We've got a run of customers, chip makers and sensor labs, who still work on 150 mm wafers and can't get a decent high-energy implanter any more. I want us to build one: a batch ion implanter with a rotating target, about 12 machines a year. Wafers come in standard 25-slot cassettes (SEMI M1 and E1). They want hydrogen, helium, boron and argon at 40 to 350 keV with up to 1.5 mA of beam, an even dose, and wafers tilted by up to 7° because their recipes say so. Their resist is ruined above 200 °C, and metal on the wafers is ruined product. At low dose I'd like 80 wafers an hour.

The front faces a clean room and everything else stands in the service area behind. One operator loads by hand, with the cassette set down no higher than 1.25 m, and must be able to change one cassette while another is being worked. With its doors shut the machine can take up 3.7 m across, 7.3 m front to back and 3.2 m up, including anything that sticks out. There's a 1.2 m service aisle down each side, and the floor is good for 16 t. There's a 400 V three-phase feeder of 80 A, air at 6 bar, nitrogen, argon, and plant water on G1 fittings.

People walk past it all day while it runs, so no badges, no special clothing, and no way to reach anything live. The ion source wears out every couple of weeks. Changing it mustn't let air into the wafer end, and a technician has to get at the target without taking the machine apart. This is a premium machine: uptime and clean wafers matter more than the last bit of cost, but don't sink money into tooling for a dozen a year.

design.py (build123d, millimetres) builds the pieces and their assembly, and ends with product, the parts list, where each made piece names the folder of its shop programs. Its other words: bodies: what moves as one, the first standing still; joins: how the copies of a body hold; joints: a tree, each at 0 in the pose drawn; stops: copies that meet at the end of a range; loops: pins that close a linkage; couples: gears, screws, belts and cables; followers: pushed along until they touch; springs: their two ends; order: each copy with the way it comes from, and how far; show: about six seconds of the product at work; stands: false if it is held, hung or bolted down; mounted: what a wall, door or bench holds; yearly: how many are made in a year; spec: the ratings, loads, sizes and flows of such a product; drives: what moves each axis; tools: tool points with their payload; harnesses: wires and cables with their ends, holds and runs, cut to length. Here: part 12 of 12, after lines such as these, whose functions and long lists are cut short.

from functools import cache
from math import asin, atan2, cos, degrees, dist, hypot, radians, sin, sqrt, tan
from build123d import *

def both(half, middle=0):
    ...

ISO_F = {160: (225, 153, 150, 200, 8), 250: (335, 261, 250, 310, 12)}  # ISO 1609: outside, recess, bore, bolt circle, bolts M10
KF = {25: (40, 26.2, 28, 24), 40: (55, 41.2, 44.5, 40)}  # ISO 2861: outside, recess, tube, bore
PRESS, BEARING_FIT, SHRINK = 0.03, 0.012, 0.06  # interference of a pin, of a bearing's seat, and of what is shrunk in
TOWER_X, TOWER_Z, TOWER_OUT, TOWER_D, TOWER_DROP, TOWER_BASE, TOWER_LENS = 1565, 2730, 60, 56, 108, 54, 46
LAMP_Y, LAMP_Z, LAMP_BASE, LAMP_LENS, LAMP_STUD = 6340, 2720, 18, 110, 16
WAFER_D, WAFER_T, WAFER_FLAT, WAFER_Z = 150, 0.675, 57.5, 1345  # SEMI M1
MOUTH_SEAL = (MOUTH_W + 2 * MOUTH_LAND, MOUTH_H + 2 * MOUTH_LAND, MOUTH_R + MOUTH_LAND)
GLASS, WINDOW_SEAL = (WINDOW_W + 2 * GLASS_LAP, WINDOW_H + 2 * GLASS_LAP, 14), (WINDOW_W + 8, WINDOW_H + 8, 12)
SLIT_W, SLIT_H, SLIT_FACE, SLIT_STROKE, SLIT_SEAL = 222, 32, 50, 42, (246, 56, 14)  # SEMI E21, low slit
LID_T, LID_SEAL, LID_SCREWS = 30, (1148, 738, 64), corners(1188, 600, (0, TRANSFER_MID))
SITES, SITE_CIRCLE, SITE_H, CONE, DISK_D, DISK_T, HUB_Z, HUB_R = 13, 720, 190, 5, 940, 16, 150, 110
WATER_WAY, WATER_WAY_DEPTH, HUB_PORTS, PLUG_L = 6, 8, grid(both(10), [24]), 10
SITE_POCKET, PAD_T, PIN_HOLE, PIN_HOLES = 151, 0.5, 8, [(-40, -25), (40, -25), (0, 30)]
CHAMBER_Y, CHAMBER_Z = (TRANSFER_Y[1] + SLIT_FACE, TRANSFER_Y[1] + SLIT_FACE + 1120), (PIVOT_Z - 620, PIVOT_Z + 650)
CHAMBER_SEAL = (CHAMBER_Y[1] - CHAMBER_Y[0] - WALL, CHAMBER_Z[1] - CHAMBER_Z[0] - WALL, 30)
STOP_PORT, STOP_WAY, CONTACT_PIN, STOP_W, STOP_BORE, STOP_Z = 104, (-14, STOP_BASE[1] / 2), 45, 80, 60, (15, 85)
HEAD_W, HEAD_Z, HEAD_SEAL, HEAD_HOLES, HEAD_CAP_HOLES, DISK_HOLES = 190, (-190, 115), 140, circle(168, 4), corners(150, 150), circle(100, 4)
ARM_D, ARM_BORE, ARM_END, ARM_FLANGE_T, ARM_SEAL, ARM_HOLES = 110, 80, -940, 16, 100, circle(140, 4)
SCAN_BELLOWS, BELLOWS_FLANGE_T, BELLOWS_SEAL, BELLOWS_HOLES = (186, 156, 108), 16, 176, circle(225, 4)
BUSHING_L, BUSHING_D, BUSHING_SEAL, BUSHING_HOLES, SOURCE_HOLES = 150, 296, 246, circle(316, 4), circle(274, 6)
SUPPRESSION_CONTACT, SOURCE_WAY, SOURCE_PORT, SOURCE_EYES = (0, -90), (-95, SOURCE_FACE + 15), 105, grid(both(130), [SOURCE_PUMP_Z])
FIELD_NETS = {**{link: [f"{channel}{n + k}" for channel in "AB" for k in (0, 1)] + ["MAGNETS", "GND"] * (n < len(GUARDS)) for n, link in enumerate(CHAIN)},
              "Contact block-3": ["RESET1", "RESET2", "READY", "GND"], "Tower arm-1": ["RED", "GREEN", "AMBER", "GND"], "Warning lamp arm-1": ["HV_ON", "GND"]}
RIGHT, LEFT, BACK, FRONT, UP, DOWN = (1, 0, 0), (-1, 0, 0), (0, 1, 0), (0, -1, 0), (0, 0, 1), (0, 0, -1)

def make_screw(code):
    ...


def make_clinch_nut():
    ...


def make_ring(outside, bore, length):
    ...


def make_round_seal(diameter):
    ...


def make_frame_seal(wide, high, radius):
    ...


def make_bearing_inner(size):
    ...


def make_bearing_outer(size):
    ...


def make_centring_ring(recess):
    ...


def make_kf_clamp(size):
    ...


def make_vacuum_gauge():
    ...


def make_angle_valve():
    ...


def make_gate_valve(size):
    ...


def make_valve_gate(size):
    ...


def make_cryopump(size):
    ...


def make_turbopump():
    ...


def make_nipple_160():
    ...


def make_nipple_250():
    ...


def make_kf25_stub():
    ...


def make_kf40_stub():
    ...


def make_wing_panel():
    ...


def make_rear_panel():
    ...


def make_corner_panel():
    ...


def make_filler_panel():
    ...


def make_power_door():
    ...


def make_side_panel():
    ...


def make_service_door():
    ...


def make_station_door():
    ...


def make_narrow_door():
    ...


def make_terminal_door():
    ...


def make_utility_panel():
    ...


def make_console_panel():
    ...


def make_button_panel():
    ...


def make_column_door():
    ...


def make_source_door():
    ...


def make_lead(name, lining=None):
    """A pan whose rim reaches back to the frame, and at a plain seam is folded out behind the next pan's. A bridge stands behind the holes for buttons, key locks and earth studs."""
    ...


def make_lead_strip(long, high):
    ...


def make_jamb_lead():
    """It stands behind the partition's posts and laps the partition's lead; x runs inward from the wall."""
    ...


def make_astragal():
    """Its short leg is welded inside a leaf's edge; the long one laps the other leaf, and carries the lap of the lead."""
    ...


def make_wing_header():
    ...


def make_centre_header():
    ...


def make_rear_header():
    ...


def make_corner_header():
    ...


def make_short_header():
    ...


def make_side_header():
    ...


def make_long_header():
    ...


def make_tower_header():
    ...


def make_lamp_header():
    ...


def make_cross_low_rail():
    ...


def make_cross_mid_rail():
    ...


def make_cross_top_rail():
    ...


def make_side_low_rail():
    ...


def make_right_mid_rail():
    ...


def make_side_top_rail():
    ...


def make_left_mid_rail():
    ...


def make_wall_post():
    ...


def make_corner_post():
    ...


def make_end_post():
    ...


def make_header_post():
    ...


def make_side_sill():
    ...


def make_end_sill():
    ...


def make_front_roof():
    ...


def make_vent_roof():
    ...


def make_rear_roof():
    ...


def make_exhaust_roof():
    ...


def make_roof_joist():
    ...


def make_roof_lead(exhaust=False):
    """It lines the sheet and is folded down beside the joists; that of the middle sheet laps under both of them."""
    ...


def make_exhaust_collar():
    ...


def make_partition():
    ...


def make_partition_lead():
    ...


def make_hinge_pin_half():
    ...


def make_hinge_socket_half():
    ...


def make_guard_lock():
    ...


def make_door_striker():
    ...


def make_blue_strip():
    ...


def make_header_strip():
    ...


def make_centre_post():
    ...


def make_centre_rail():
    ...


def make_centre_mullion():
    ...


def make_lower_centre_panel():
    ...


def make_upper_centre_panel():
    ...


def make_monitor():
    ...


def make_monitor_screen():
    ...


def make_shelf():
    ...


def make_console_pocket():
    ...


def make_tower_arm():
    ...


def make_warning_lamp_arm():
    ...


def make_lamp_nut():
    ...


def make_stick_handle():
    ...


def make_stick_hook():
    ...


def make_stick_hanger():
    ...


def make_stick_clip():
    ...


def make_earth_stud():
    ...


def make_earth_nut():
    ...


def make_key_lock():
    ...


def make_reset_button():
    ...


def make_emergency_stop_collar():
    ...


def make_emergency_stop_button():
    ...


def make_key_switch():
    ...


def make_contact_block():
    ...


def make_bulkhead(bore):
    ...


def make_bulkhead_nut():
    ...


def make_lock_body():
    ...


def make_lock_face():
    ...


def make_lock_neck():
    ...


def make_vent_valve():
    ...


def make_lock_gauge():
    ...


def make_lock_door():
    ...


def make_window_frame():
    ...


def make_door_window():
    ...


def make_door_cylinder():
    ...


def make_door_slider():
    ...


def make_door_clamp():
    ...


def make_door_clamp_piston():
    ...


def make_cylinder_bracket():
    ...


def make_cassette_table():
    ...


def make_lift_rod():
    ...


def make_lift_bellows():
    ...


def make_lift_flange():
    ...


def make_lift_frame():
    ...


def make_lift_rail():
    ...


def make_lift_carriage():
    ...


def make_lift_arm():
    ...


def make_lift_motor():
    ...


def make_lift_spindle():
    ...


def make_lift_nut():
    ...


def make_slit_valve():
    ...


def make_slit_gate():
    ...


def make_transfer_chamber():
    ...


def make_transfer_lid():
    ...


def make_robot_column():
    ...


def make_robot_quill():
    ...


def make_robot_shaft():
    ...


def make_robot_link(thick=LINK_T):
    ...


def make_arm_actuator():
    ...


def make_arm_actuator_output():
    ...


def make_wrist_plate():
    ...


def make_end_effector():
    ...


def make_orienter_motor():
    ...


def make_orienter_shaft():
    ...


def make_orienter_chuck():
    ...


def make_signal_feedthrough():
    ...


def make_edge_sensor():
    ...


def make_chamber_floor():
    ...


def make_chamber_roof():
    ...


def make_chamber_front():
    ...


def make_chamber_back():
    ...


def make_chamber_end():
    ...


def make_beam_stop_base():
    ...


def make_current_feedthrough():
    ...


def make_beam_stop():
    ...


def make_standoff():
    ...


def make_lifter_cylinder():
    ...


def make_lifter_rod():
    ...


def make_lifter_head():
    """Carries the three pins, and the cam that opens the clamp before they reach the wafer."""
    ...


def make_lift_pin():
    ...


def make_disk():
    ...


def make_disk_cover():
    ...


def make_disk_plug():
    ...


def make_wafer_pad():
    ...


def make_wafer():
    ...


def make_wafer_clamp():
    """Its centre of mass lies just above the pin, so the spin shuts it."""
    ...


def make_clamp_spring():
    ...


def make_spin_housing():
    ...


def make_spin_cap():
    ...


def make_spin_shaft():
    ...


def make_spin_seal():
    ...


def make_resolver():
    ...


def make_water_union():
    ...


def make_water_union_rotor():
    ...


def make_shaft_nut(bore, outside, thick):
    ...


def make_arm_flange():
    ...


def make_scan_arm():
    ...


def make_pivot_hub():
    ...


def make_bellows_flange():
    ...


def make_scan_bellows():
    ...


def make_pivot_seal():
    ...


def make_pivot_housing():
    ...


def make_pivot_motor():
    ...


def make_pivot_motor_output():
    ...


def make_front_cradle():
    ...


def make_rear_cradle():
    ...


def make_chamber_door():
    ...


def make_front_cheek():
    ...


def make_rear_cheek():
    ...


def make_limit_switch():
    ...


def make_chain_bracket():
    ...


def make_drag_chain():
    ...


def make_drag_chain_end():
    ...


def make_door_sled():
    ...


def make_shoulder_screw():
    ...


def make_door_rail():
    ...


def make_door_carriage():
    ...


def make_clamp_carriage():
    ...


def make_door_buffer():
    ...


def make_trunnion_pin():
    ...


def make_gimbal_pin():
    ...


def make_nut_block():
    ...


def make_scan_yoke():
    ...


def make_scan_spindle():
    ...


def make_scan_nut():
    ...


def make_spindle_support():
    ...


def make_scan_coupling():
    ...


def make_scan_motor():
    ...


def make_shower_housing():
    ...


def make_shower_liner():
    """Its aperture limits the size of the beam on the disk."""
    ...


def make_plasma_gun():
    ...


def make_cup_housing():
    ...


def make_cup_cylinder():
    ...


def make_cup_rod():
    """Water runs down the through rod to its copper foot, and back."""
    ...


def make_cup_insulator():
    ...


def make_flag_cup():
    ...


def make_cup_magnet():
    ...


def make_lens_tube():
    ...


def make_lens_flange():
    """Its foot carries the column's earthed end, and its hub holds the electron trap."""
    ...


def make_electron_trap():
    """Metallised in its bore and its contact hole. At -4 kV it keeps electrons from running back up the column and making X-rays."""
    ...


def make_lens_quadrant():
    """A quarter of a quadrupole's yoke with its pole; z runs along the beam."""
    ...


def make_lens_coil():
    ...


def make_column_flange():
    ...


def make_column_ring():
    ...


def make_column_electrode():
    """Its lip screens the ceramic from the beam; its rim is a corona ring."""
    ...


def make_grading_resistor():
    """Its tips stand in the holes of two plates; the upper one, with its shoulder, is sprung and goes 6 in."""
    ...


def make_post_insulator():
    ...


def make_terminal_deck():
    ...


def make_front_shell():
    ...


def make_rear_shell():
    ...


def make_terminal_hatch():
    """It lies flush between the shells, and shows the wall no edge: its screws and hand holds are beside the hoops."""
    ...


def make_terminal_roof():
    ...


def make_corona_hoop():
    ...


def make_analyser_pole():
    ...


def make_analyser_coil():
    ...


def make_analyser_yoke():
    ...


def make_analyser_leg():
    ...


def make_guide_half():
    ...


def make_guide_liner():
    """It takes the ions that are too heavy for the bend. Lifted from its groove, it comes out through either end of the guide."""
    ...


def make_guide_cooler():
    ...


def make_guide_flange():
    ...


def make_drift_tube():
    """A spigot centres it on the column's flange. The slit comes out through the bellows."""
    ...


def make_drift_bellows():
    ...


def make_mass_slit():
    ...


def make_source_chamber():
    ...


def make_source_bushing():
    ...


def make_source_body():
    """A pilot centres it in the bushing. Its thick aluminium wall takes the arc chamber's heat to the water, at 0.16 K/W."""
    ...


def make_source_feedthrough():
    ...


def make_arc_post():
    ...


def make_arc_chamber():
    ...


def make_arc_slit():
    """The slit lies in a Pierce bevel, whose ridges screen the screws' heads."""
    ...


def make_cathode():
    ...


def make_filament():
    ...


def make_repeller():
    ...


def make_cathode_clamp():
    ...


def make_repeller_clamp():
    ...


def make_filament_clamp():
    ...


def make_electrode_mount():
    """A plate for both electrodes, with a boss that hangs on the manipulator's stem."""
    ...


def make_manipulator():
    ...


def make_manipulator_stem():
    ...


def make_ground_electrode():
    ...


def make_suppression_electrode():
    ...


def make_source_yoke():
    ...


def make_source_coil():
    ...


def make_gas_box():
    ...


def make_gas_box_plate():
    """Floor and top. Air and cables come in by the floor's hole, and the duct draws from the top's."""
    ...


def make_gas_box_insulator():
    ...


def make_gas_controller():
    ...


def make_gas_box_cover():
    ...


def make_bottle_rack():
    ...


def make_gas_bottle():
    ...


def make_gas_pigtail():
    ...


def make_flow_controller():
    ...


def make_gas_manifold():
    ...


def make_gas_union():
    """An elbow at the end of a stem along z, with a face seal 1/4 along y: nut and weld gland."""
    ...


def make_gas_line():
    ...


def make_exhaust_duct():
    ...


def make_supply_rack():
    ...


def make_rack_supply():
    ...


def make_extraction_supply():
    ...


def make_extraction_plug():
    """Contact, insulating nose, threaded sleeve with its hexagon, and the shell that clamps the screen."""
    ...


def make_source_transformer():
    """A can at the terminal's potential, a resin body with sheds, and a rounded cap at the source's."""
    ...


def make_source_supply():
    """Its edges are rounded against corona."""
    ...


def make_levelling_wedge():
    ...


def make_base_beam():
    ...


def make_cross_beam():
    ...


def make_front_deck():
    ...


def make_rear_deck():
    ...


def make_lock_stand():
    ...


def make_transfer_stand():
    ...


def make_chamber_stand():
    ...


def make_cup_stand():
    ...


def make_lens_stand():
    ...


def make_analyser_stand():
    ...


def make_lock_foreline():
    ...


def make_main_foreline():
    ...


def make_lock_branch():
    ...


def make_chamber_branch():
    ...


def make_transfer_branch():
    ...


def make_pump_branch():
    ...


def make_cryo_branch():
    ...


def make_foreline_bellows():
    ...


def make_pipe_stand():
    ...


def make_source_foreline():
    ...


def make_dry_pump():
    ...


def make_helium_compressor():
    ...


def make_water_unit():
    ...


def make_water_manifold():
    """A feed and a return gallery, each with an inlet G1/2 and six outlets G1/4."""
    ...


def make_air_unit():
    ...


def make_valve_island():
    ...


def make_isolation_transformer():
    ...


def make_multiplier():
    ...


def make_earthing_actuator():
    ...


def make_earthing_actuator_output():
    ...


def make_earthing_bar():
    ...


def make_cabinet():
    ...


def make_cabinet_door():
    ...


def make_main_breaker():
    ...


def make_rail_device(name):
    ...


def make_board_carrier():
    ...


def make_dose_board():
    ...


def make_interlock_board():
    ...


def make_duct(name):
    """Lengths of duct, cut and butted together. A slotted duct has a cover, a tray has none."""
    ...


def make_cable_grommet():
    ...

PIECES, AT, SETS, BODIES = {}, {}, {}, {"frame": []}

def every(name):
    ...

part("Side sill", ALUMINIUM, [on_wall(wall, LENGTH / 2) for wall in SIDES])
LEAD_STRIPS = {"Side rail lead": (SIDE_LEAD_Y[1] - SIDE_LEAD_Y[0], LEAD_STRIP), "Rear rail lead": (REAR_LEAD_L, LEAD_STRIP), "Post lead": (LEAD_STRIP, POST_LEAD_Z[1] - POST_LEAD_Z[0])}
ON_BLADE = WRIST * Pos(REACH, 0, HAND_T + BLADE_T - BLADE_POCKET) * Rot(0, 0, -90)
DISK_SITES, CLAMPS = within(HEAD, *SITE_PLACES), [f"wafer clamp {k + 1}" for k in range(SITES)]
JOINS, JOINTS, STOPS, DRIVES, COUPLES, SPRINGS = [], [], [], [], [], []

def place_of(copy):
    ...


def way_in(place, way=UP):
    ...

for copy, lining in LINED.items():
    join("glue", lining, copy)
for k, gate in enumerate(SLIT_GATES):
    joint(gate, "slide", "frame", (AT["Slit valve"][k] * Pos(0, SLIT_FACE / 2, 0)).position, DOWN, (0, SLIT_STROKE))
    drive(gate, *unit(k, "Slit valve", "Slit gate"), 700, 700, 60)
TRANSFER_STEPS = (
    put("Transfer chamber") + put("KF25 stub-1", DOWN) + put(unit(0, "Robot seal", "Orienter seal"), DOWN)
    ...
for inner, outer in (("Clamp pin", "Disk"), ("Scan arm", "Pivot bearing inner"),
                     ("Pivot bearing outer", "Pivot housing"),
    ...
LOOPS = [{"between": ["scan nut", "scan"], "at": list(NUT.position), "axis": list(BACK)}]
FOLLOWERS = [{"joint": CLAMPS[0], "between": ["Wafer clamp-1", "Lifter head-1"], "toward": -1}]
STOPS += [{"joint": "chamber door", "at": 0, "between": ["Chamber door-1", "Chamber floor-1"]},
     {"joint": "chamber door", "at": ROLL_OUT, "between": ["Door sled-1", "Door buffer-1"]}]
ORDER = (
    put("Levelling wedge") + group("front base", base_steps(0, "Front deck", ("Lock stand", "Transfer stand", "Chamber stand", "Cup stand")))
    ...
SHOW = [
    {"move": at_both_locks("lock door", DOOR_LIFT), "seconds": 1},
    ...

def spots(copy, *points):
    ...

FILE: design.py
if __name__ == "__main__":
    assembly = Compound(children=[
        *[at * make_side_sill() for at in AT["Side sill"]],  # Side sill
        *[at * make_end_sill() for at in AT["End sill"]],  # End sill
        *[at * make_cross_low_rail() for at in AT["Cross low rail"]],  # Cross low rail
        *[at * make_side_low_rail() for at in AT["Side low rail"]],  # Side low rail
        *[at * make_cross_mid_rail() for at in AT["Cross mid rail"]],  # Cross mid rail
        AT["Right mid rail"][0] * make_right_mid_rail(),  # Right mid rail-1
        AT["Left mid rail"][0] * make_left_mid_rail(),  # Left mid rail-1
        *[at * make_cross_top_rail() for at in AT["Cross top rail"]],  # Cross top rail
        *[at * make_side_top_rail() for at in AT["Side top rail"]],  # Side top rail
        *[at * make_wall_post() for at in AT["Wall post"]],  # Wall post
        *[at * make_corner_post() for at in AT["Corner post"]],  # Corner post
        *[at * make_end_post() for at in AT["End post"]],  # End post
        *[at * make_header_post() for at in AT["Header post"]],  # Header post
        *[at * make_screw("ISO4762 M8x20") for at in AT["Cap screw M8x20"]],  # Cap screw M8x20
        AT["Wing panel"][0] * make_wing_panel(),  # Wing panel-1
        AT["Console panel"][0] * make_console_panel(),  # Console panel-1
        *[at * make_rear_panel() for at in AT["Rear panel"]],  # Rear panel
        AT["Middle panel lead"][0] * make_lead("Rear panel", "Middle panel lead"),  # Middle panel lead-1
        *[at * make_lead("Rear panel") for at in AT["Rear panel lead"]],  # Rear panel lead
        *[at * make_corner_panel() for at in AT["Corner panel"]],  # Corner panel
        AT["Filler panel"][0] * make_filler_panel(),  # Filler panel-1
        AT["Button panel"][0] * make_button_panel(),  # Button panel-1
        AT["Button panel lead"][0] * make_lead("Button panel"),  # Button panel lead-1
        AT["Utility panel"][0] * make_utility_panel(),  # Utility panel-1
        *[at * make_side_panel() for at in AT["Side panel"]],  # Side panel
        *[at * make_lead("Side panel") for at in AT["Side panel lead"]],  # Side panel lead
        AT["Wing header"][0] * make_wing_header(),  # Wing header-1
        AT["Centre header"][0] * make_centre_header(),  # Centre header-1
        AT["Tower header"][0] * make_tower_header(),  # Tower header-1
        AT["Rear header"][0] * make_rear_header(),  # Rear header-1
        AT["Rear header lead"][0] * make_lead("Rear header"),  # Rear header lead-1
        *[at * make_corner_header() for at in AT["Corner header"]],  # Corner header
        *[at * make_lead("Corner header") for at in AT["Corner header lead"]],  # Corner header lead
        *[at * make_short_header() for at in AT["Short header"]],  # Short header
        *[at * make_side_header() for at in AT["Side header"]],  # Side header
        *[at * make_lead("Side header") for at in AT["Side header lead"]],  # Side header lead
        AT["Lamp header"][0] * make_lamp_header(),  # Lamp header-1
        AT["Lamp header lead"][0] * make_lead("Lamp header"),  # Lamp header lead-1
        AT["Long header"][0] * make_long_header(),  # Long header-1
        AT["Service door"][0] * make_service_door(),  # Service door-1
        AT["Power door"][0] * make_power_door(),  # Power door-1
        *[at * make_station_door() for at in AT["Station door"]],  # Station door
        AT["Column door"][0] * make_column_door(),  # Column door-1
        AT["Column door lead"][0] * make_lead("Column door"),  # Column door lead-1
        AT["Narrow door"][0] * make_narrow_door(),  # Narrow door-1
        AT["Narrow door lead"][0] * make_lead("Narrow door"),  # Narrow door lead-1
        *[at * make_terminal_door() for at in AT["Terminal door"]],  # Terminal door
        *[at * make_lead("Terminal door", "Lapped door lead") for at in AT["Lapped door lead"]],  # Lapped door lead
        AT["Terminal door lead"][0] * make_lead("Terminal door"),  # Terminal door lead-1
        AT["Source door"][0] * make_source_door(),  # Source door-1
        AT["Source door lead"][0] * make_lead("Source door"),  # Source door lead-1
        *[at * make_lead_strip(*LEAD_STRIPS["Side rail lead"]) for at in AT["Side rail lead"]],  # Side rail lead
        *[at * make_lead_strip(*LEAD_STRIPS["Rear rail lead"]) for at in AT["Rear rail lead"]],  # Rear rail lead
        *[at * make_lead_strip(*LEAD_STRIPS["Post lead"]) for at in AT["Post lead"]],  # Post lead
        *[at * make_jamb_lead() for at in AT["Jamb lead"]],  # Jamb lead
        *[at * make_astragal() for at in AT["Astragal"]],  # Astragal
        *[at * make_blue_strip() for at in AT["Blue strip"]],  # Blue strip
        *[at * make_header_strip() for at in AT["Header strip"]],  # Header strip
        *[at * make_screw("ISO7380 M6x10") for at in AT["Button screw M6x10"]],  # Button screw M6x10
        AT["Front roof"][0] * make_front_roof(),  # Front roof-1
        AT["Vent roof"][0] * make_vent_roof(),  # Vent roof-1
        *[at * make_rear_roof() for at in AT["Rear roof"]],  # Rear roof
        AT["Exhaust roof"][0] * make_exhaust_roof(),  # Exhaust roof-1
        *[at * make_roof_joist() for at in AT["Roof joist"]],  # Roof joist
        *[at * make_roof_lead() for at in AT["Roof lead"]],  # Roof lead
        AT["Exhaust roof lead"][0] * make_roof_lead(True),  # Exhaust roof lead-1
        *[at * make_exhaust_collar() for at in AT["Exhaust collar"]],  # Exhaust collar
        *[at * make_partition() for at in AT["Partition"]],  # Partition
        *[at * make_partition_lead() for at in AT["Partition lead"]],  # Partition lead
        *[at * make_hinge_pin_half() for at in AT["Hinge pin half"]],  # Hinge pin half
        *[at * make_hinge_socket_half() for at in AT["Hinge socket half"]],  # Hinge socket half
        *[at * make_guard_lock() for at in AT["Guard lock"]],  # Guard lock
        *[at * make_screw("ISO4762 M5x40") for at in AT["Cap screw M5x40"]],  # Cap screw M5x40
        *[at * make_door_striker() for at in AT["Door striker"]],  # Door striker
        *[at * make_centre_post() for at in AT["Centre post"]],  # Centre post
        *[at * make_centre_rail() for at in AT["Centre rail"]],  # Centre rail
        AT["Centre mullion"][0] * make_centre_mullion(),  # Centre mullion-1
        AT["Lower centre panel"][0] * make_lower_centre_panel(),  # Lower centre panel-1
        AT["Upper centre panel"][0] * make_upper_centre_panel(),  # Upper centre panel-1
        *[at * make_screw("ISO7380 M5x8") for at in AT["Button screw M5x8"]],  # Button screw M5x8
        AT["Monitor"][0] * make_monitor(),  # Monitor-1
        AT["Monitor screen"][0] * make_monitor_screen(),  # Monitor screen-1
        *[at * make_screw("ISO7380 M4x10") for at in AT["Button screw M4x10"]],  # Button screw M4x10
        AT["Shelf"][0] * make_shelf(),  # Shelf-1
        AT["Console pocket"][0] * make_console_pocket(),  # Console pocket-1
        AT["Tower arm"][0] * make_tower_arm(),  # Tower arm-1
        AT["Tower red lens"][0] * make_ring(TOWER_D, 0, TOWER_LENS),  # Tower red lens-1
        AT["Tower green lens"][0] * make_ring(TOWER_D, 0, TOWER_LENS),  # Tower green lens-1
        AT["Tower amber lens"][0] * make_ring(TOWER_D, 0, TOWER_LENS),  # Tower amber lens-1
        AT["Warning lamp arm"][0] * make_warning_lamp_arm(),  # Warning lamp arm-1
        AT["Warning lamp lens"][0] * make_ring(TOWER_D, 0, LAMP_LENS),  # Warning lamp lens-1
        *[at * make_lamp_nut() for at in AT["Lamp nut"]],  # Lamp nut
        *[at * make_stick_handle() for at in AT["Stick handle"]],  # Stick handle
        *[at * make_stick_hook() for at in AT["Stick hook"]],  # Stick hook
        *[at * make_stick_hanger() for at in AT["Stick hanger"]],  # Stick hanger
        *[at * make_stick_clip() for at in AT["Stick clip"]],  # Stick clip
        *[at * make_screw("ISO4762 M5x12") for at in AT["Cap screw M5x12"]],  # Cap screw M5x12
        *[at * make_earth_stud() for at in AT["Earth stud"]],  # Earth stud
        *[at * make_earth_nut() for at in AT["Earth nut"]],  # Earth nut
        *[at * make_key_lock() for at in AT["Key lock"]],  # Key lock
        *[at * make_contact_block() for at in AT["Contact block"]],  # Contact block
        AT["Reset button"][0] * make_reset_button(),  # Reset button-1
        AT["Emergency stop collar"][0] * make_emergency_stop_collar(),  # Emergency stop collar-1
        AT["Emergency stop button"][0] * make_emergency_stop_button(),  # Emergency stop button-1
        AT["Key switch"][0] * make_key_switch(),  # Key switch-1
        *[at * make_bulkhead(25) for at in AT["Utility bulkhead"]],  # Utility bulkhead
        *[at * make_bulkhead(7) for at in AT["Gas bulkhead"]],  # Gas bulkhead
        *[at * make_bulkhead_nut() for at in AT["Bulkhead nut"]],  # Bulkhead nut
        *[at * make_lock_body() for at in AT["Lock body"]],  # Lock body
        *[at * make_lock_face() for at in AT["Lock face"]],  # Lock face
        *[at * make_frame_seal(*MOUTH_SEAL) for at in AT["Seal ring 430"]],  # Seal ring 430
        *[at * make_lock_neck() for at in AT["Lock neck"]],  # Lock neck
        *[at * make_vent_valve() for at in AT["Vent valve"]],  # Vent valve
        *[at * make_lock_gauge() for at in AT["Lock gauge"]],  # Lock gauge
        *[at * make_cylinder_bracket() for at in AT["Cylinder bracket"]],  # Cylinder bracket
        *[at * make_screw("ISO4762 M6x20") for at in AT["Cap screw M6x20"]],  # Cap screw M6x20
        *[at * make_door_cylinder() for at in AT["Door cylinder"]],  # Door cylinder
        *[at * make_door_slider() for at in AT["Door slider"]],  # Door slider
        *[at * make_door_clamp() for at in AT["Door clamp"]],  # Door clamp
        *[at * make_door_clamp_piston() for at in AT["Door clamp piston"]],  # Door clamp piston
        *[at * make_lock_door() for at in AT["Lock door"]],  # Lock door
        *[at * make_screw("ISO7380 M6x18") for at in AT["Button screw M6x18"]],  # Button screw M6x18
        *[at * make_frame_seal(*WINDOW_SEAL) for at in AT["Seal ring 185"]],  # Seal ring 185
        *[at * make_door_window() for at in AT["Door window"]],  # Door window
        *[at * make_window_frame() for at in AT["Window frame"]],  # Window frame
        *[at * make_screw("ISO4762 M4x16") for at in AT["Cap screw M4x16"]],  # Cap screw M4x16
        *[at * make_cassette_table() for at in AT["Cassette table"]],  # Cassette table
        *[at * make_lift_rod() for at in AT["Lift rod"]],  # Lift rod
        *[at * make_lift_arm() for at in AT["Lift arm"]],  # Lift arm
        *[at * make_screw("ISO4762 M8x30") for at in AT["Cap screw M8x30"]],  # Cap screw M8x30
        *[at * make_lift_bellows() for at in AT["Lift bellows"]],  # Lift bellows
        *[at * make_lift_flange() for at in AT["Lift flange"]],  # Lift flange
        *[at * make_round_seal(50) for at in AT["Seal ring 45"]],  # Seal ring 45
        *[at * make_lift_frame() for at in AT["Lift frame"]],  # Lift frame
        *[at * make_screw("ISO4762 M6x25") for at in AT["Cap screw M6x25"]],  # Cap screw M6x25
        *[at * make_lift_rail() for at in AT["Lift rail"]],  # Lift rail
        *[at * make_lift_carriage() for at in AT["Lift carriage"]],  # Lift carriage
        *[at * make_lift_motor() for at in AT["Lift motor"]],  # Lift motor
        *[at * make_lift_spindle() for at in AT["Lift spindle"]],  # Lift spindle
        *[at * make_lift_nut() for at in AT["Lift nut"]],  # Lift nut
        *[at * make_slit_valve() for at in AT["Slit valve"]],  # Slit valve
        *[at * make_slit_gate() for at in AT["Slit gate"]],  # Slit gate
        *[at * make_frame_seal(*SLIT_SEAL) for at in AT["Seal ring 180"]],  # Seal ring 180
        *[at * make_screw("ISO4762 M8x45") for at in AT["Cap screw M8x45"]],  # Cap screw M8x45
        *[at * make_screw("ISO4017 M8x25") for at in AT["Hex bolt M8x25"]],  # Hex bolt M8x25
        AT["Transfer chamber"][0] * make_transfer_chamber(),  # Transfer chamber-1
        AT["Transfer lid"][0] * make_transfer_lid(),  # Transfer lid-1
        AT["Seal ring 1160"][0] * make_frame_seal(*LID_SEAL),  # Seal ring 1160-1
        AT["Robot column"][0] * make_robot_column(),  # Robot column-1
        AT["Robot quill"][0] * make_robot_quill(),  # Robot quill-1
        AT["Robot shaft"][0] * make_robot_shaft(),  # Robot shaft-1
        *[at * make_round_seal(HEAD_SEAL) for at in AT["Seal ring 135"]],  # Seal ring 135
        *[at * make_robot_link() for at in AT["Robot link"]],  # Robot link
        AT["Wrist plate"][0] * make_wrist_plate(),  # Wrist plate-1
        *[at * make_arm_actuator() for at in AT["Arm actuator"]],  # Arm actuator
        *[at * make_arm_actuator_output() for at in AT["Arm actuator output"]],  # Arm actuator output
        AT["End effector"][0] * make_end_effector(),  # End effector-1
        AT["Orienter motor"][0] * make_orienter_motor(),  # Orienter motor-1
        AT["Orienter shaft"][0] * make_orienter_shaft(),  # Orienter shaft-1
        AT["Orienter chuck"][0] * make_orienter_chuck(),  # Orienter chuck-1
        AT["Edge sensor"][0] * make_edge_sensor(),  # Edge sensor-1
        AT["Signal feedthrough"][0] * make_signal_feedthrough(),  # Signal feedthrough-1
        AT["Chamber floor"][0] * make_chamber_floor(),  # Chamber floor-1
        AT["Chamber roof"][0] * make_chamber_roof(),  # Chamber roof-1
        AT["Chamber front"][0] * make_chamber_front(),  # Chamber front-1
        AT["Chamber back"][0] * make_chamber_back(),  # Chamber back-1
        AT["Chamber end"][0] * make_chamber_end(),  # Chamber end-1
        AT["Beam stop base"][0] * make_beam_stop_base(),  # Beam stop base-1
        *[at * make_cup_insulator() for at in AT["Cup insulator"]],  # Cup insulator
        *[at * make_current_feedthrough() for at in AT["Current feedthrough"]],  # Current feedthrough
        AT["Beam stop"][0] * make_beam_stop(),  # Beam stop-1
        *[at * make_cup_magnet() for at in AT["Cup magnet"]],  # Cup magnet
        AT["Lifter cylinder"][0] * make_lifter_cylinder(),  # Lifter cylinder-1
        *[at * make_round_seal(70) for at in AT["Seal ring 65"]],  # Seal ring 65
        AT["Lifter rod"][0] * make_lifter_rod(),  # Lifter rod-1
        AT["Lifter head"][0] * make_lifter_head(),  # Lifter head-1
        *[at * make_lift_pin() for at in AT["Lift pin"]],  # Lift pin
        AT["Disk"][0] * make_disk(),  # Disk-1
        AT["Disk cover"][0] * make_disk_cover(),  # Disk cover-1
        *[at * make_disk_plug() for at in AT["Disk plug"]],  # Disk plug
        *[at * make_wafer_pad() for at in AT["Wafer pad"]],  # Wafer pad
        *[at * make_wafer() for at in AT["Wafer"]],  # Wafer
        *[at * make_wafer_clamp() for at in AT["Wafer clamp"]],  # Wafer clamp
        *[at * make_ring(4, 0, 28) for at in AT["Clamp pin"]],  # Clamp pin
        *[at * make_clamp_spring() for at in AT["Clamp spring"]],  # Clamp spring
        *[at * make_screw("ISO4762 M10x30") for at in AT["Locking screw M10x30"]],  # Locking screw M10x30
        AT["Spin shaft"][0] * make_spin_shaft(),  # Spin shaft-1
        AT["Spin housing"][0] * make_spin_housing(),  # Spin housing-1
        AT["Spin seal"][0] * make_spin_seal(),  # Spin seal-1
        AT["Upper spin bearing inner"][0] * make_bearing_inner(6016),  # Upper spin bearing inner-1
        AT["Upper spin bearing outer"][0] * make_bearing_outer(6016),  # Upper spin bearing outer-1
        AT["Lower spin bearing inner"][0] * make_bearing_inner(6012),  # Lower spin bearing inner-1
        AT["Lower spin bearing outer"][0] * make_bearing_outer(6012),  # Lower spin bearing outer-1
        AT["Spin nut"][0] * make_shaft_nut(60, 80, 11),  # Spin nut-1
        AT["Spin motor stator"][0] * make_ring(115, 89, 78),  # Spin motor stator-1
        AT["Spin motor rotor"][0] * make_ring(88, 72, 56),  # Spin motor rotor-1
        AT["Resolver"][0] * make_resolver(),  # Resolver-1
        AT["Resolver rotor"][0] * make_ring(60, 40, 16),  # Resolver rotor-1
        AT["Water union"][0] * make_water_union(),  # Water union-1
        AT["Water union rotor"][0] * make_water_union_rotor(),  # Water union rotor-1
        AT["Spin cap"][0] * make_spin_cap(),  # Spin cap-1
        *[at * make_round_seal(BELLOWS_SEAL) for at in AT["Seal ring 170"]],  # Seal ring 170
        AT["Arm flange"][0] * make_arm_flange(),  # Arm flange-1
        AT["Seal ring 95"][0] * make_round_seal(ARM_SEAL),  # Seal ring 95-1
        AT["Scan arm"][0] * make_scan_arm(),  # Scan arm-1
        *[at * make_bearing_inner(6020) for at in AT["Pivot bearing inner"]],  # Pivot bearing inner
        *[at * make_bearing_outer(6020) for at in AT["Pivot bearing outer"]],  # Pivot bearing outer
        AT["Pivot nut"][0] * make_shaft_nut(100, 116, 18),  # Pivot nut-1
        AT["Pivot hub"][0] * make_pivot_hub(),  # Pivot hub-1
        AT["Pivot motor"][0] * make_pivot_motor(),  # Pivot motor-1
        AT["Pivot motor output"][0] * make_pivot_motor_output(),  # Pivot motor output-1
        AT["Pivot housing"][0] * make_pivot_housing(),  # Pivot housing-1
        AT["Pivot seal"][0] * make_pivot_seal(),  # Pivot seal-1
        *[at * make_bellows_flange() for at in AT["Bellows flange"]],  # Bellows flange
        AT["Scan bellows"][0] * make_scan_bellows(),  # Scan bellows-1
        AT["Front cradle"][0] * make_front_cradle(),  # Front cradle-1
        AT["Front cheek"][0] * make_front_cheek(),  # Front cheek-1
        AT["Rear cradle"][0] * make_rear_cradle(),  # Rear cradle-1
        AT["Rear cheek"][0] * make_rear_cheek(),  # Rear cheek-1
        *[at * make_limit_switch() for at in AT["Limit switch"]],  # Limit switch
        *[at * make_screw("ISO4762 M12x25") for at in AT["Cap screw M12x25"]],  # Cap screw M12x25
        *[at * make_trunnion_pin() for at in AT["Trunnion pin"]],  # Trunnion pin
        *[at * make_bearing_inner(6206) for at in AT["Trunnion bearing inner"]],  # Trunnion bearing inner
        *[at * make_bearing_outer(6206) for at in AT["Trunnion bearing outer"]],  # Trunnion bearing outer
        AT["Nut block"][0] * make_nut_block(),  # Nut block-1
        AT["Scan yoke"][0] * make_scan_yoke(),  # Scan yoke-1
        *[at * make_gimbal_pin() for at in AT["Gimbal pin"]],  # Gimbal pin
        *[at * make_ring(26 + SHRINK, 20, 20) for at in AT["Gimbal bush"]],  # Gimbal bush
        AT["Scan spindle"][0] * make_scan_spindle(),  # Scan spindle-1
        AT["Scan nut"][0] * make_scan_nut(),  # Scan nut-1
        AT["Spindle support"][0] * make_spindle_support(),  # Spindle support-1
        AT["Spindle support inner"][0] * make_ring(32, 20, 56),  # Spindle support inner-1
        AT["Scan coupling"][0] * make_scan_coupling(),  # Scan coupling-1
        AT["Scan motor"][0] * make_scan_motor(),  # Scan motor-1
        AT["Scan motor shaft"][0] * make_ring(19, 0, 135),  # Scan motor shaft-1
        AT["Chamber door"][0] * make_chamber_door(),  # Chamber door-1
        AT["Seal ring 1450"][0] * make_frame_seal(*CHAMBER_SEAL),  # Seal ring 1450-1
        AT["Door sled"][0] * make_door_sled(),  # Door sled-1
        AT["Chain bracket"][0] * make_chain_bracket(),  # Chain bracket-1
        AT["Drag chain"][0] * make_drag_chain(),  # Drag chain-1
        AT["Drag chain end"][0] * make_drag_chain_end(),  # Drag chain end-1
        *[at * make_door_rail() for at in AT["Door rail"]],  # Door rail
        *[at * make_door_carriage() for at in AT["Door carriage"]],  # Door carriage
        AT["Clamp carriage"][0] * make_clamp_carriage(),  # Clamp carriage-1
        *[at * make_shoulder_screw() for at in AT["Shoulder screw"]],  # Shoulder screw
        AT["Door buffer"][0] * make_door_buffer(),  # Door buffer-1
        AT["Shower housing"][0] * make_shower_housing(),  # Shower housing-1
        AT["Shower liner"][0] * make_shower_liner(),  # Shower liner-1
        AT["Cup housing"][0] * make_cup_housing(),  # Cup housing-1
        AT["Cup cylinder"][0] * make_cup_cylinder(),  # Cup cylinder-1
        AT["Cup rod"][0] * make_cup_rod(),  # Cup rod-1
        AT["Flag cup"][0] * make_flag_cup(),  # Flag cup-1
        AT["Lens tube"][0] * make_lens_tube(),  # Lens tube-1
        AT["Lens flange"][0] * make_lens_flange(),  # Lens flange-1
        AT["Electron trap"][0] * make_electron_trap(),  # Electron trap-1
        *[at * make_lens_quadrant() for at in AT["Lens quadrant"]],  # Lens quadrant
        *[at * make_lens_coil() for at in AT["Lens coil"]],  # Lens coil
        *[at * make_screw("ISO4762 M16x45") for at in AT["Cap screw M16x45"]],  # Cap screw M16x45
        *[at * make_column_flange() for at in AT["Column flange"]],  # Column flange
        *[at * make_column_ring() for at in AT["Column ring"]],  # Column ring
        *[at * make_column_electrode() for at in AT["Column electrode"]],  # Column electrode
        *[at * make_grading_resistor() for at in AT["Grading resistor"]],  # Grading resistor
        *[at * make_post_insulator() for at in AT["Post insulator"]],  # Post insulator
        AT["Terminal deck"][0] * make_terminal_deck(),  # Terminal deck-1
        AT["Front shell"][0] * make_front_shell(),  # Front shell-1
        AT["Rear shell"][0] * make_rear_shell(),  # Rear shell-1
        *[at * make_terminal_hatch() for at in AT["Terminal hatch"]],  # Terminal hatch
        *[at * make_clinch_nut() for at in AT["Clinch nut M6"]],  # Clinch nut M6
        AT["Terminal roof"][0] * make_terminal_roof(),  # Terminal roof-1
        *[at * make_corona_hoop() for at in AT["Corona hoop"]],  # Corona hoop
        *[at * make_analyser_yoke() for at in AT["Analyser yoke"]],  # Analyser yoke
        *[at * make_analyser_pole() for at in AT["Analyser pole"]],  # Analyser pole
        *[at * make_analyser_coil() for at in AT["Analyser coil"]],  # Analyser coil
        AT["Analyser leg"][0] * make_analyser_leg(),  # Analyser leg-1
        *[at * make_screw("ISO4762 M20x130") for at in AT["Cap screw M20x130"]],  # Cap screw M20x130
        *[at * make_guide_half() for at in AT["Guide half"]],  # Guide half
        *[at * make_guide_flange() for at in AT["Guide flange"]],  # Guide flange
        *[at * make_guide_liner() for at in AT["Guide liner"]],  # Guide liner
        AT["Guide cooler"][0] * make_guide_cooler(),  # Guide cooler-1
        AT["Drift tube"][0] * make_drift_tube(),  # Drift tube-1
        AT["Drift bellows"][0] * make_drift_bellows(),  # Drift bellows-1
        AT["Mass slit"][0] * make_mass_slit(),  # Mass slit-1
        AT["Source chamber"][0] * make_source_chamber(),  # Source chamber-1
        AT["Manipulator"][0] * make_manipulator(),  # Manipulator-1
        AT["Manipulator stem"][0] * make_manipulator_stem(),  # Manipulator stem-1
        AT["Electrode mount"][0] * make_electrode_mount(),  # Electrode mount-1
        AT["Ground electrode"][0] * make_ground_electrode(),  # Ground electrode-1
        *[at * make_standoff() for at in AT["Standoff"]],  # Standoff
        AT["Suppression electrode"][0] * make_suppression_electrode(),  # Suppression electrode-1
        AT["Source yoke"][0] * make_source_yoke(),  # Source yoke-1
        *[at * make_source_coil() for at in AT["Source coil"]],  # Source coil
        AT["Source bushing"][0] * make_source_bushing(),  # Source bushing-1
        *[at * make_round_seal(BUSHING_SEAL) for at in AT["Seal ring 240"]],  # Seal ring 240
        AT["Source body"][0] * make_source_body(),  # Source body-1
        *[at * make_source_feedthrough() for at in AT["Source feedthrough"]],  # Source feedthrough
        AT["Arc post"][0] * make_arc_post(),  # Arc post-1
        AT["Arc chamber"][0] * make_arc_chamber(),  # Arc chamber-1
        AT["Arc slit"][0] * make_arc_slit(),  # Arc slit-1
        *[at * make_screw("ISO4762 M4x60") for at in AT["Molybdenum screw M4x60"]],  # Molybdenum screw M4x60
        *[at * make_screw("ISO4762 M3x10") for at in AT["Molybdenum screw M3x10"]],  # Molybdenum screw M3x10
        AT["Cathode"][0] * make_cathode(),  # Cathode-1
        AT["Filament"][0] * make_filament(),  # Filament-1
        AT["Repeller"][0] * make_repeller(),  # Repeller-1
        AT["Cathode clamp"][0] * make_cathode_clamp(),  # Cathode clamp-1
        AT["Repeller clamp"][0] * make_repeller_clamp(),  # Repeller clamp-1
        *[at * make_filament_clamp() for at in AT["Filament clamp"]],  # Filament clamp
        AT["Gas box"][0] * make_gas_box(),  # Gas box-1
        *[at * make_gas_box_plate() for at in AT["Gas box plate"]],  # Gas box plate
        *[at * make_gas_box_insulator() for at in AT["Gas box insulator"]],  # Gas box insulator
        AT["Gas controller"][0] * make_gas_controller(),  # Gas controller-1
        AT["Gas box cover"][0] * make_gas_box_cover(),  # Gas box cover-1
        AT["Bottle rack"][0] * make_bottle_rack(),  # Bottle rack-1
        *[at * make_gas_bottle() for at in AT["Gas bottle"]],  # Gas bottle
        *[at * make_gas_pigtail() for at in AT["Gas pigtail"]],  # Gas pigtail
        *[at * make_flow_controller() for at in AT["Flow controller"]],  # Flow controller
        AT["Gas manifold"][0] * make_gas_manifold(),  # Gas manifold-1
        AT["Gas line"][0] * make_gas_line(),  # Gas line-1
        AT["Gas union"][0] * make_gas_union(),  # Gas union-1
        AT["Exhaust duct"][0] * make_exhaust_duct(),  # Exhaust duct-1
        AT["Supply rack"][0] * make_supply_rack(),  # Supply rack-1
        AT["Analyser supply"][0] * make_rack_supply(),  # Analyser supply-1
        AT["Extraction supply"][0] * make_extraction_supply(),  # Extraction supply-1
        AT["Suppression supply"][0] * make_rack_supply(),  # Suppression supply-1
        AT["Source transformer"][0] * make_source_transformer(),  # Source transformer-1
        AT["Source supply"][0] * make_source_supply(),  # Source supply-1
        *[at * make_extraction_plug() for at in AT["Extraction plug"]],  # Extraction plug
        *[at * make_levelling_wedge() for at in AT["Levelling wedge"]],  # Levelling wedge
        *[at * make_base_beam() for at in AT["Base beam"]],  # Base beam
        *[at * make_cross_beam() for at in AT["Cross beam"]],  # Cross beam
        AT["Front deck"][0] * make_front_deck(),  # Front deck-1
        AT["Rear deck"][0] * make_rear_deck(),  # Rear deck-1
        AT["Lock stand"][0] * make_lock_stand(),  # Lock stand-1
        *[at * make_transfer_stand() for at in AT["Transfer stand"]],  # Transfer stand
        *[at * make_chamber_stand() for at in AT["Chamber stand"]],  # Chamber stand
        AT["Cup stand"][0] * make_cup_stand(),  # Cup stand-1
        *[at * make_lens_stand() for at in AT["Lens stand"]],  # Lens stand
        *[at * make_analyser_stand() for at in AT["Analyser stand"]],  # Analyser stand
        *[at * make_centring_ring(ISO_F[160][1]) for at in AT["ISO160 ring"]],  # ISO160 ring
        *[at * make_screw("ISO4017 M10x30") for at in AT["Hex bolt M10x30"]],  # Hex bolt M10x30
        *[at * make_centring_ring(ISO_F[250][1]) for at in AT["ISO250 ring"]],  # ISO250 ring
        AT["Nipple 250"][0] * make_nipple_250(),  # Nipple 250-1
        *[at * make_nipple_160() for at in AT["Nipple 160"]],  # Nipple 160
        AT["Cryo valve"][0] * make_gate_valve(250),  # Cryo valve-1
        AT["Cryo gate"][0] * make_valve_gate(250),  # Cryo gate-1
        *[at * make_gate_valve(160) for at in AT["Beam valve"]],  # Beam valve
        *[at * make_valve_gate(160) for at in AT["Beam gate"]],  # Beam gate
        AT["Cryopump"][0] * make_cryopump(250),  # Cryopump-1
        *[at * make_turbopump() for at in AT["Turbopump"]],  # Turbopump
        *[at * make_dry_pump() for at in AT["Dry pump"]],  # Dry pump
        AT["Source foreline"][0] * make_source_foreline(),  # Source foreline-1
        AT["Lock foreline"][0] * make_lock_foreline(),  # Lock foreline-1
        AT["Lock branch"][0] * make_lock_branch(),  # Lock branch-1
        AT["Chamber branch"][0] * make_chamber_branch(),  # Chamber branch-1
        AT["Transfer branch"][0] * make_transfer_branch(),  # Transfer branch-1
        AT["Main foreline"][0] * make_main_foreline(),  # Main foreline-1
        AT["Pump branch"][0] * make_pump_branch(),  # Pump branch-1
        AT["Cryo branch"][0] * make_cryo_branch(),  # Cryo branch-1
        *[at * make_kf25_stub() for at in AT["KF25 stub"]],  # KF25 stub
        *[at * make_kf40_stub() for at in AT["KF40 stub"]],  # KF40 stub
        *[at * make_foreline_bellows() for at in AT["Foreline bellows"]],  # Foreline bellows
        *[at * make_pipe_stand() for at in AT["Pipe stand"]],  # Pipe stand
        *[at * make_centring_ring(KF[25][1]) for at in AT["KF25 ring"]],  # KF25 ring
        *[at * make_kf_clamp(25) for at in AT["KF25 clamp"]],  # KF25 clamp
        *[at * make_centring_ring(KF[40][1]) for at in AT["KF40 ring"]],  # KF40 ring
        *[at * make_kf_clamp(40) for at in AT["KF40 clamp"]],  # KF40 clamp
        *[at * make_vacuum_gauge() for at in AT["Vacuum gauge"]],  # Vacuum gauge
        *[at * make_angle_valve() for at in AT["Angle valve"]],  # Angle valve
        *[at * make_plasma_gun() for at in AT["Plasma gun"]],  # Plasma gun
        AT["Helium compressor"][0] * make_helium_compressor(),  # Helium compressor-1
        AT["Water unit"][0] * make_water_unit(),  # Water unit-1
        AT["Water manifold"][0] * make_water_manifold(),  # Water manifold-1
        AT["Air unit"][0] * make_air_unit(),  # Air unit-1
        AT["Valve island"][0] * make_valve_island(),  # Valve island-1
        *[at * make_isolation_transformer() for at in AT["Isolation transformer"]],  # Isolation transformer
        AT["Multiplier"][0] * make_multiplier(),  # Multiplier-1
        AT["Earthing actuator"][0] * make_earthing_actuator(),  # Earthing actuator-1
        AT["Earthing actuator output"][0] * make_earthing_actuator_output(),  # Earthing actuator output-1
        AT["Earthing bar"][0] * make_earthing_bar(),  # Earthing bar-1
        *[at * make_cabinet() for at in AT["Cabinet"]],  # Cabinet
        *[at * make_cabinet_door() for at in AT["Cabinet door"]],  # Cabinet door
        *[at * make_rail_device("Circuit breaker") for at in AT["Circuit breaker"]],  # Circuit breaker
        *[at * make_rail_device("Contactor") for at in AT["Contactor"]],  # Contactor
        AT["Control supply"][0] * make_rail_device("Control supply"),  # Control supply-1
        *[at * make_rail_device("Beam line supply") for at in AT["Beam line supply"]],  # Beam line supply
        *[at * make_rail_device("Terminal row") for at in AT["Terminal row"]],  # Terminal row
        AT["Controller"][0] * make_rail_device("Controller"),  # Controller-1
        AT["Computer"][0] * make_rail_device("Computer"),  # Computer-1
        AT["Safety relay"][0] * make_rail_device("Safety relay"),  # Safety relay-1
        *[at * make_rail_device("Servo drive") for at in AT["Servo drive"]],  # Servo drive
        *[at * make_rail_device("Axis drive") for at in AT["Axis drive"]],  # Axis drive
        AT["Main breaker"][0] * make_main_breaker(),  # Main breaker-1
        *[at * make_duct("Wiring duct") for at in AT["Wiring duct"]],  # Wiring duct
        AT["Board carrier"][0] * make_board_carrier(),  # Board carrier-1
        AT["Dose board"][0] * make_dose_board(),  # Dose board-1
        AT["Interlock board"][0] * make_interlock_board(),  # Interlock board-1
        *[at * make_cable_grommet() for at in AT["Cable grommet"]],  # Cable grommet
        AT["Cable tray"][0] * make_duct("Cable tray"),  # Cable tray-1
        AT["Rear tray"][0] * make_duct("Rear tray"),  # Rear tray-1
        AT["Terminal tray"][0] * make_duct("Terminal tray"),  # Terminal tray-1
        AT["Lock duct"][0] * make_duct("Lock duct"),  # Lock duct-1
    ])

product = {
    "name": "rotating target ion implanter",
    "yearly": 12,
    "pieces": PIECES,
    "bodies": BODIES,
    "joins": JOINS,
    "joints": JOINTS,
    "stops": STOPS,
    "loops": LOOPS,
    "couples": COUPLES,
    "followers": FOLLOWERS,
    "springs": SPRINGS,
    "drives": DRIVES,
    "tools": [{"on": "End effector-1", "at": list(ON_BLADE.position), "payload_kg": 0.03},
              *[{"on": copy, "at": list(place_of(copy).position), "payload_kg": 1.2} for copy in every("Cassette table")]],
    "harnesses": [loom.harness() for loom in LOOMS],
    "order": ORDER,
    "show": SHOW,
    "stands": False,
    "mounted": every("Levelling wedge") + every("Side sill") + every("End sill"),
    "spec": {
        "grams": 13500000,  # an estimate, without water
        "volts": 400, "watts": 36000, "wafer": WAFER_D, "rpm": 1200, "mbar": 7e-7, "bar": 6, "range_c": [20, 200],
        "vacuum": ["Chamber floor-1", "Chamber door-1", "Transfer chamber-1", "Transfer lid-1", "Lock body-1", "Lock body-2", "Cup housing-1", "Source chamber-1"],
        "flows": [{"of": "water", "bar": 6, "bore": bore, **dict(zip(("in", "out"), map(list, spots(copy, *mouths))))} for copy, bore, mouths in (
            ("Beam stop base-1", 6, [(x, *STOP_WAY) for x in both(STOP_PORT - 4)]), ("Source body-1", 6, [(x, *SOURCE_WAY) for x in both(SOURCE_PORT - 4)]),
            ("Disk-1", 4, [(*port, HUB_Z + 3) for port in HUB_PORTS]))],
        "mates": [[copy, face, list(place.position), list(way_in(place, way))] for copy, face, place, way in (
            ("Nipple 250-1", "ISO-F250 flange", AT["Nipple 250"][0], DOWN), ("Nipple 160-1", "ISO-F160 flange", AT["Nipple 160"][0], DOWN),
            ("Lens flange-1", "ISO-F160 flange", AT["Lens flange"][0], DOWN), ("KF40 stub-1", "KF40 flange", AT["KF40 stub"][0], DOWN),
            ("KF25 stub-2", "KF25 flange", AT["KF25 stub"][1], DOWN), ("Lock neck-1", "KF40 flange", AT["Lock neck"][0], DOWN),
            ("Chamber front-1", "slit 200 low", Pos(0, CHAMBER_Y[0], WAFER_Z), FRONT), ("Disk-1", "wafer pocket 150", DISK_SITES[0] * Pos(0, 0, -PAD_T), UP),
            ("Wafer-2", "wafer 150", DISK_SITES[1], UP))],
    },
}
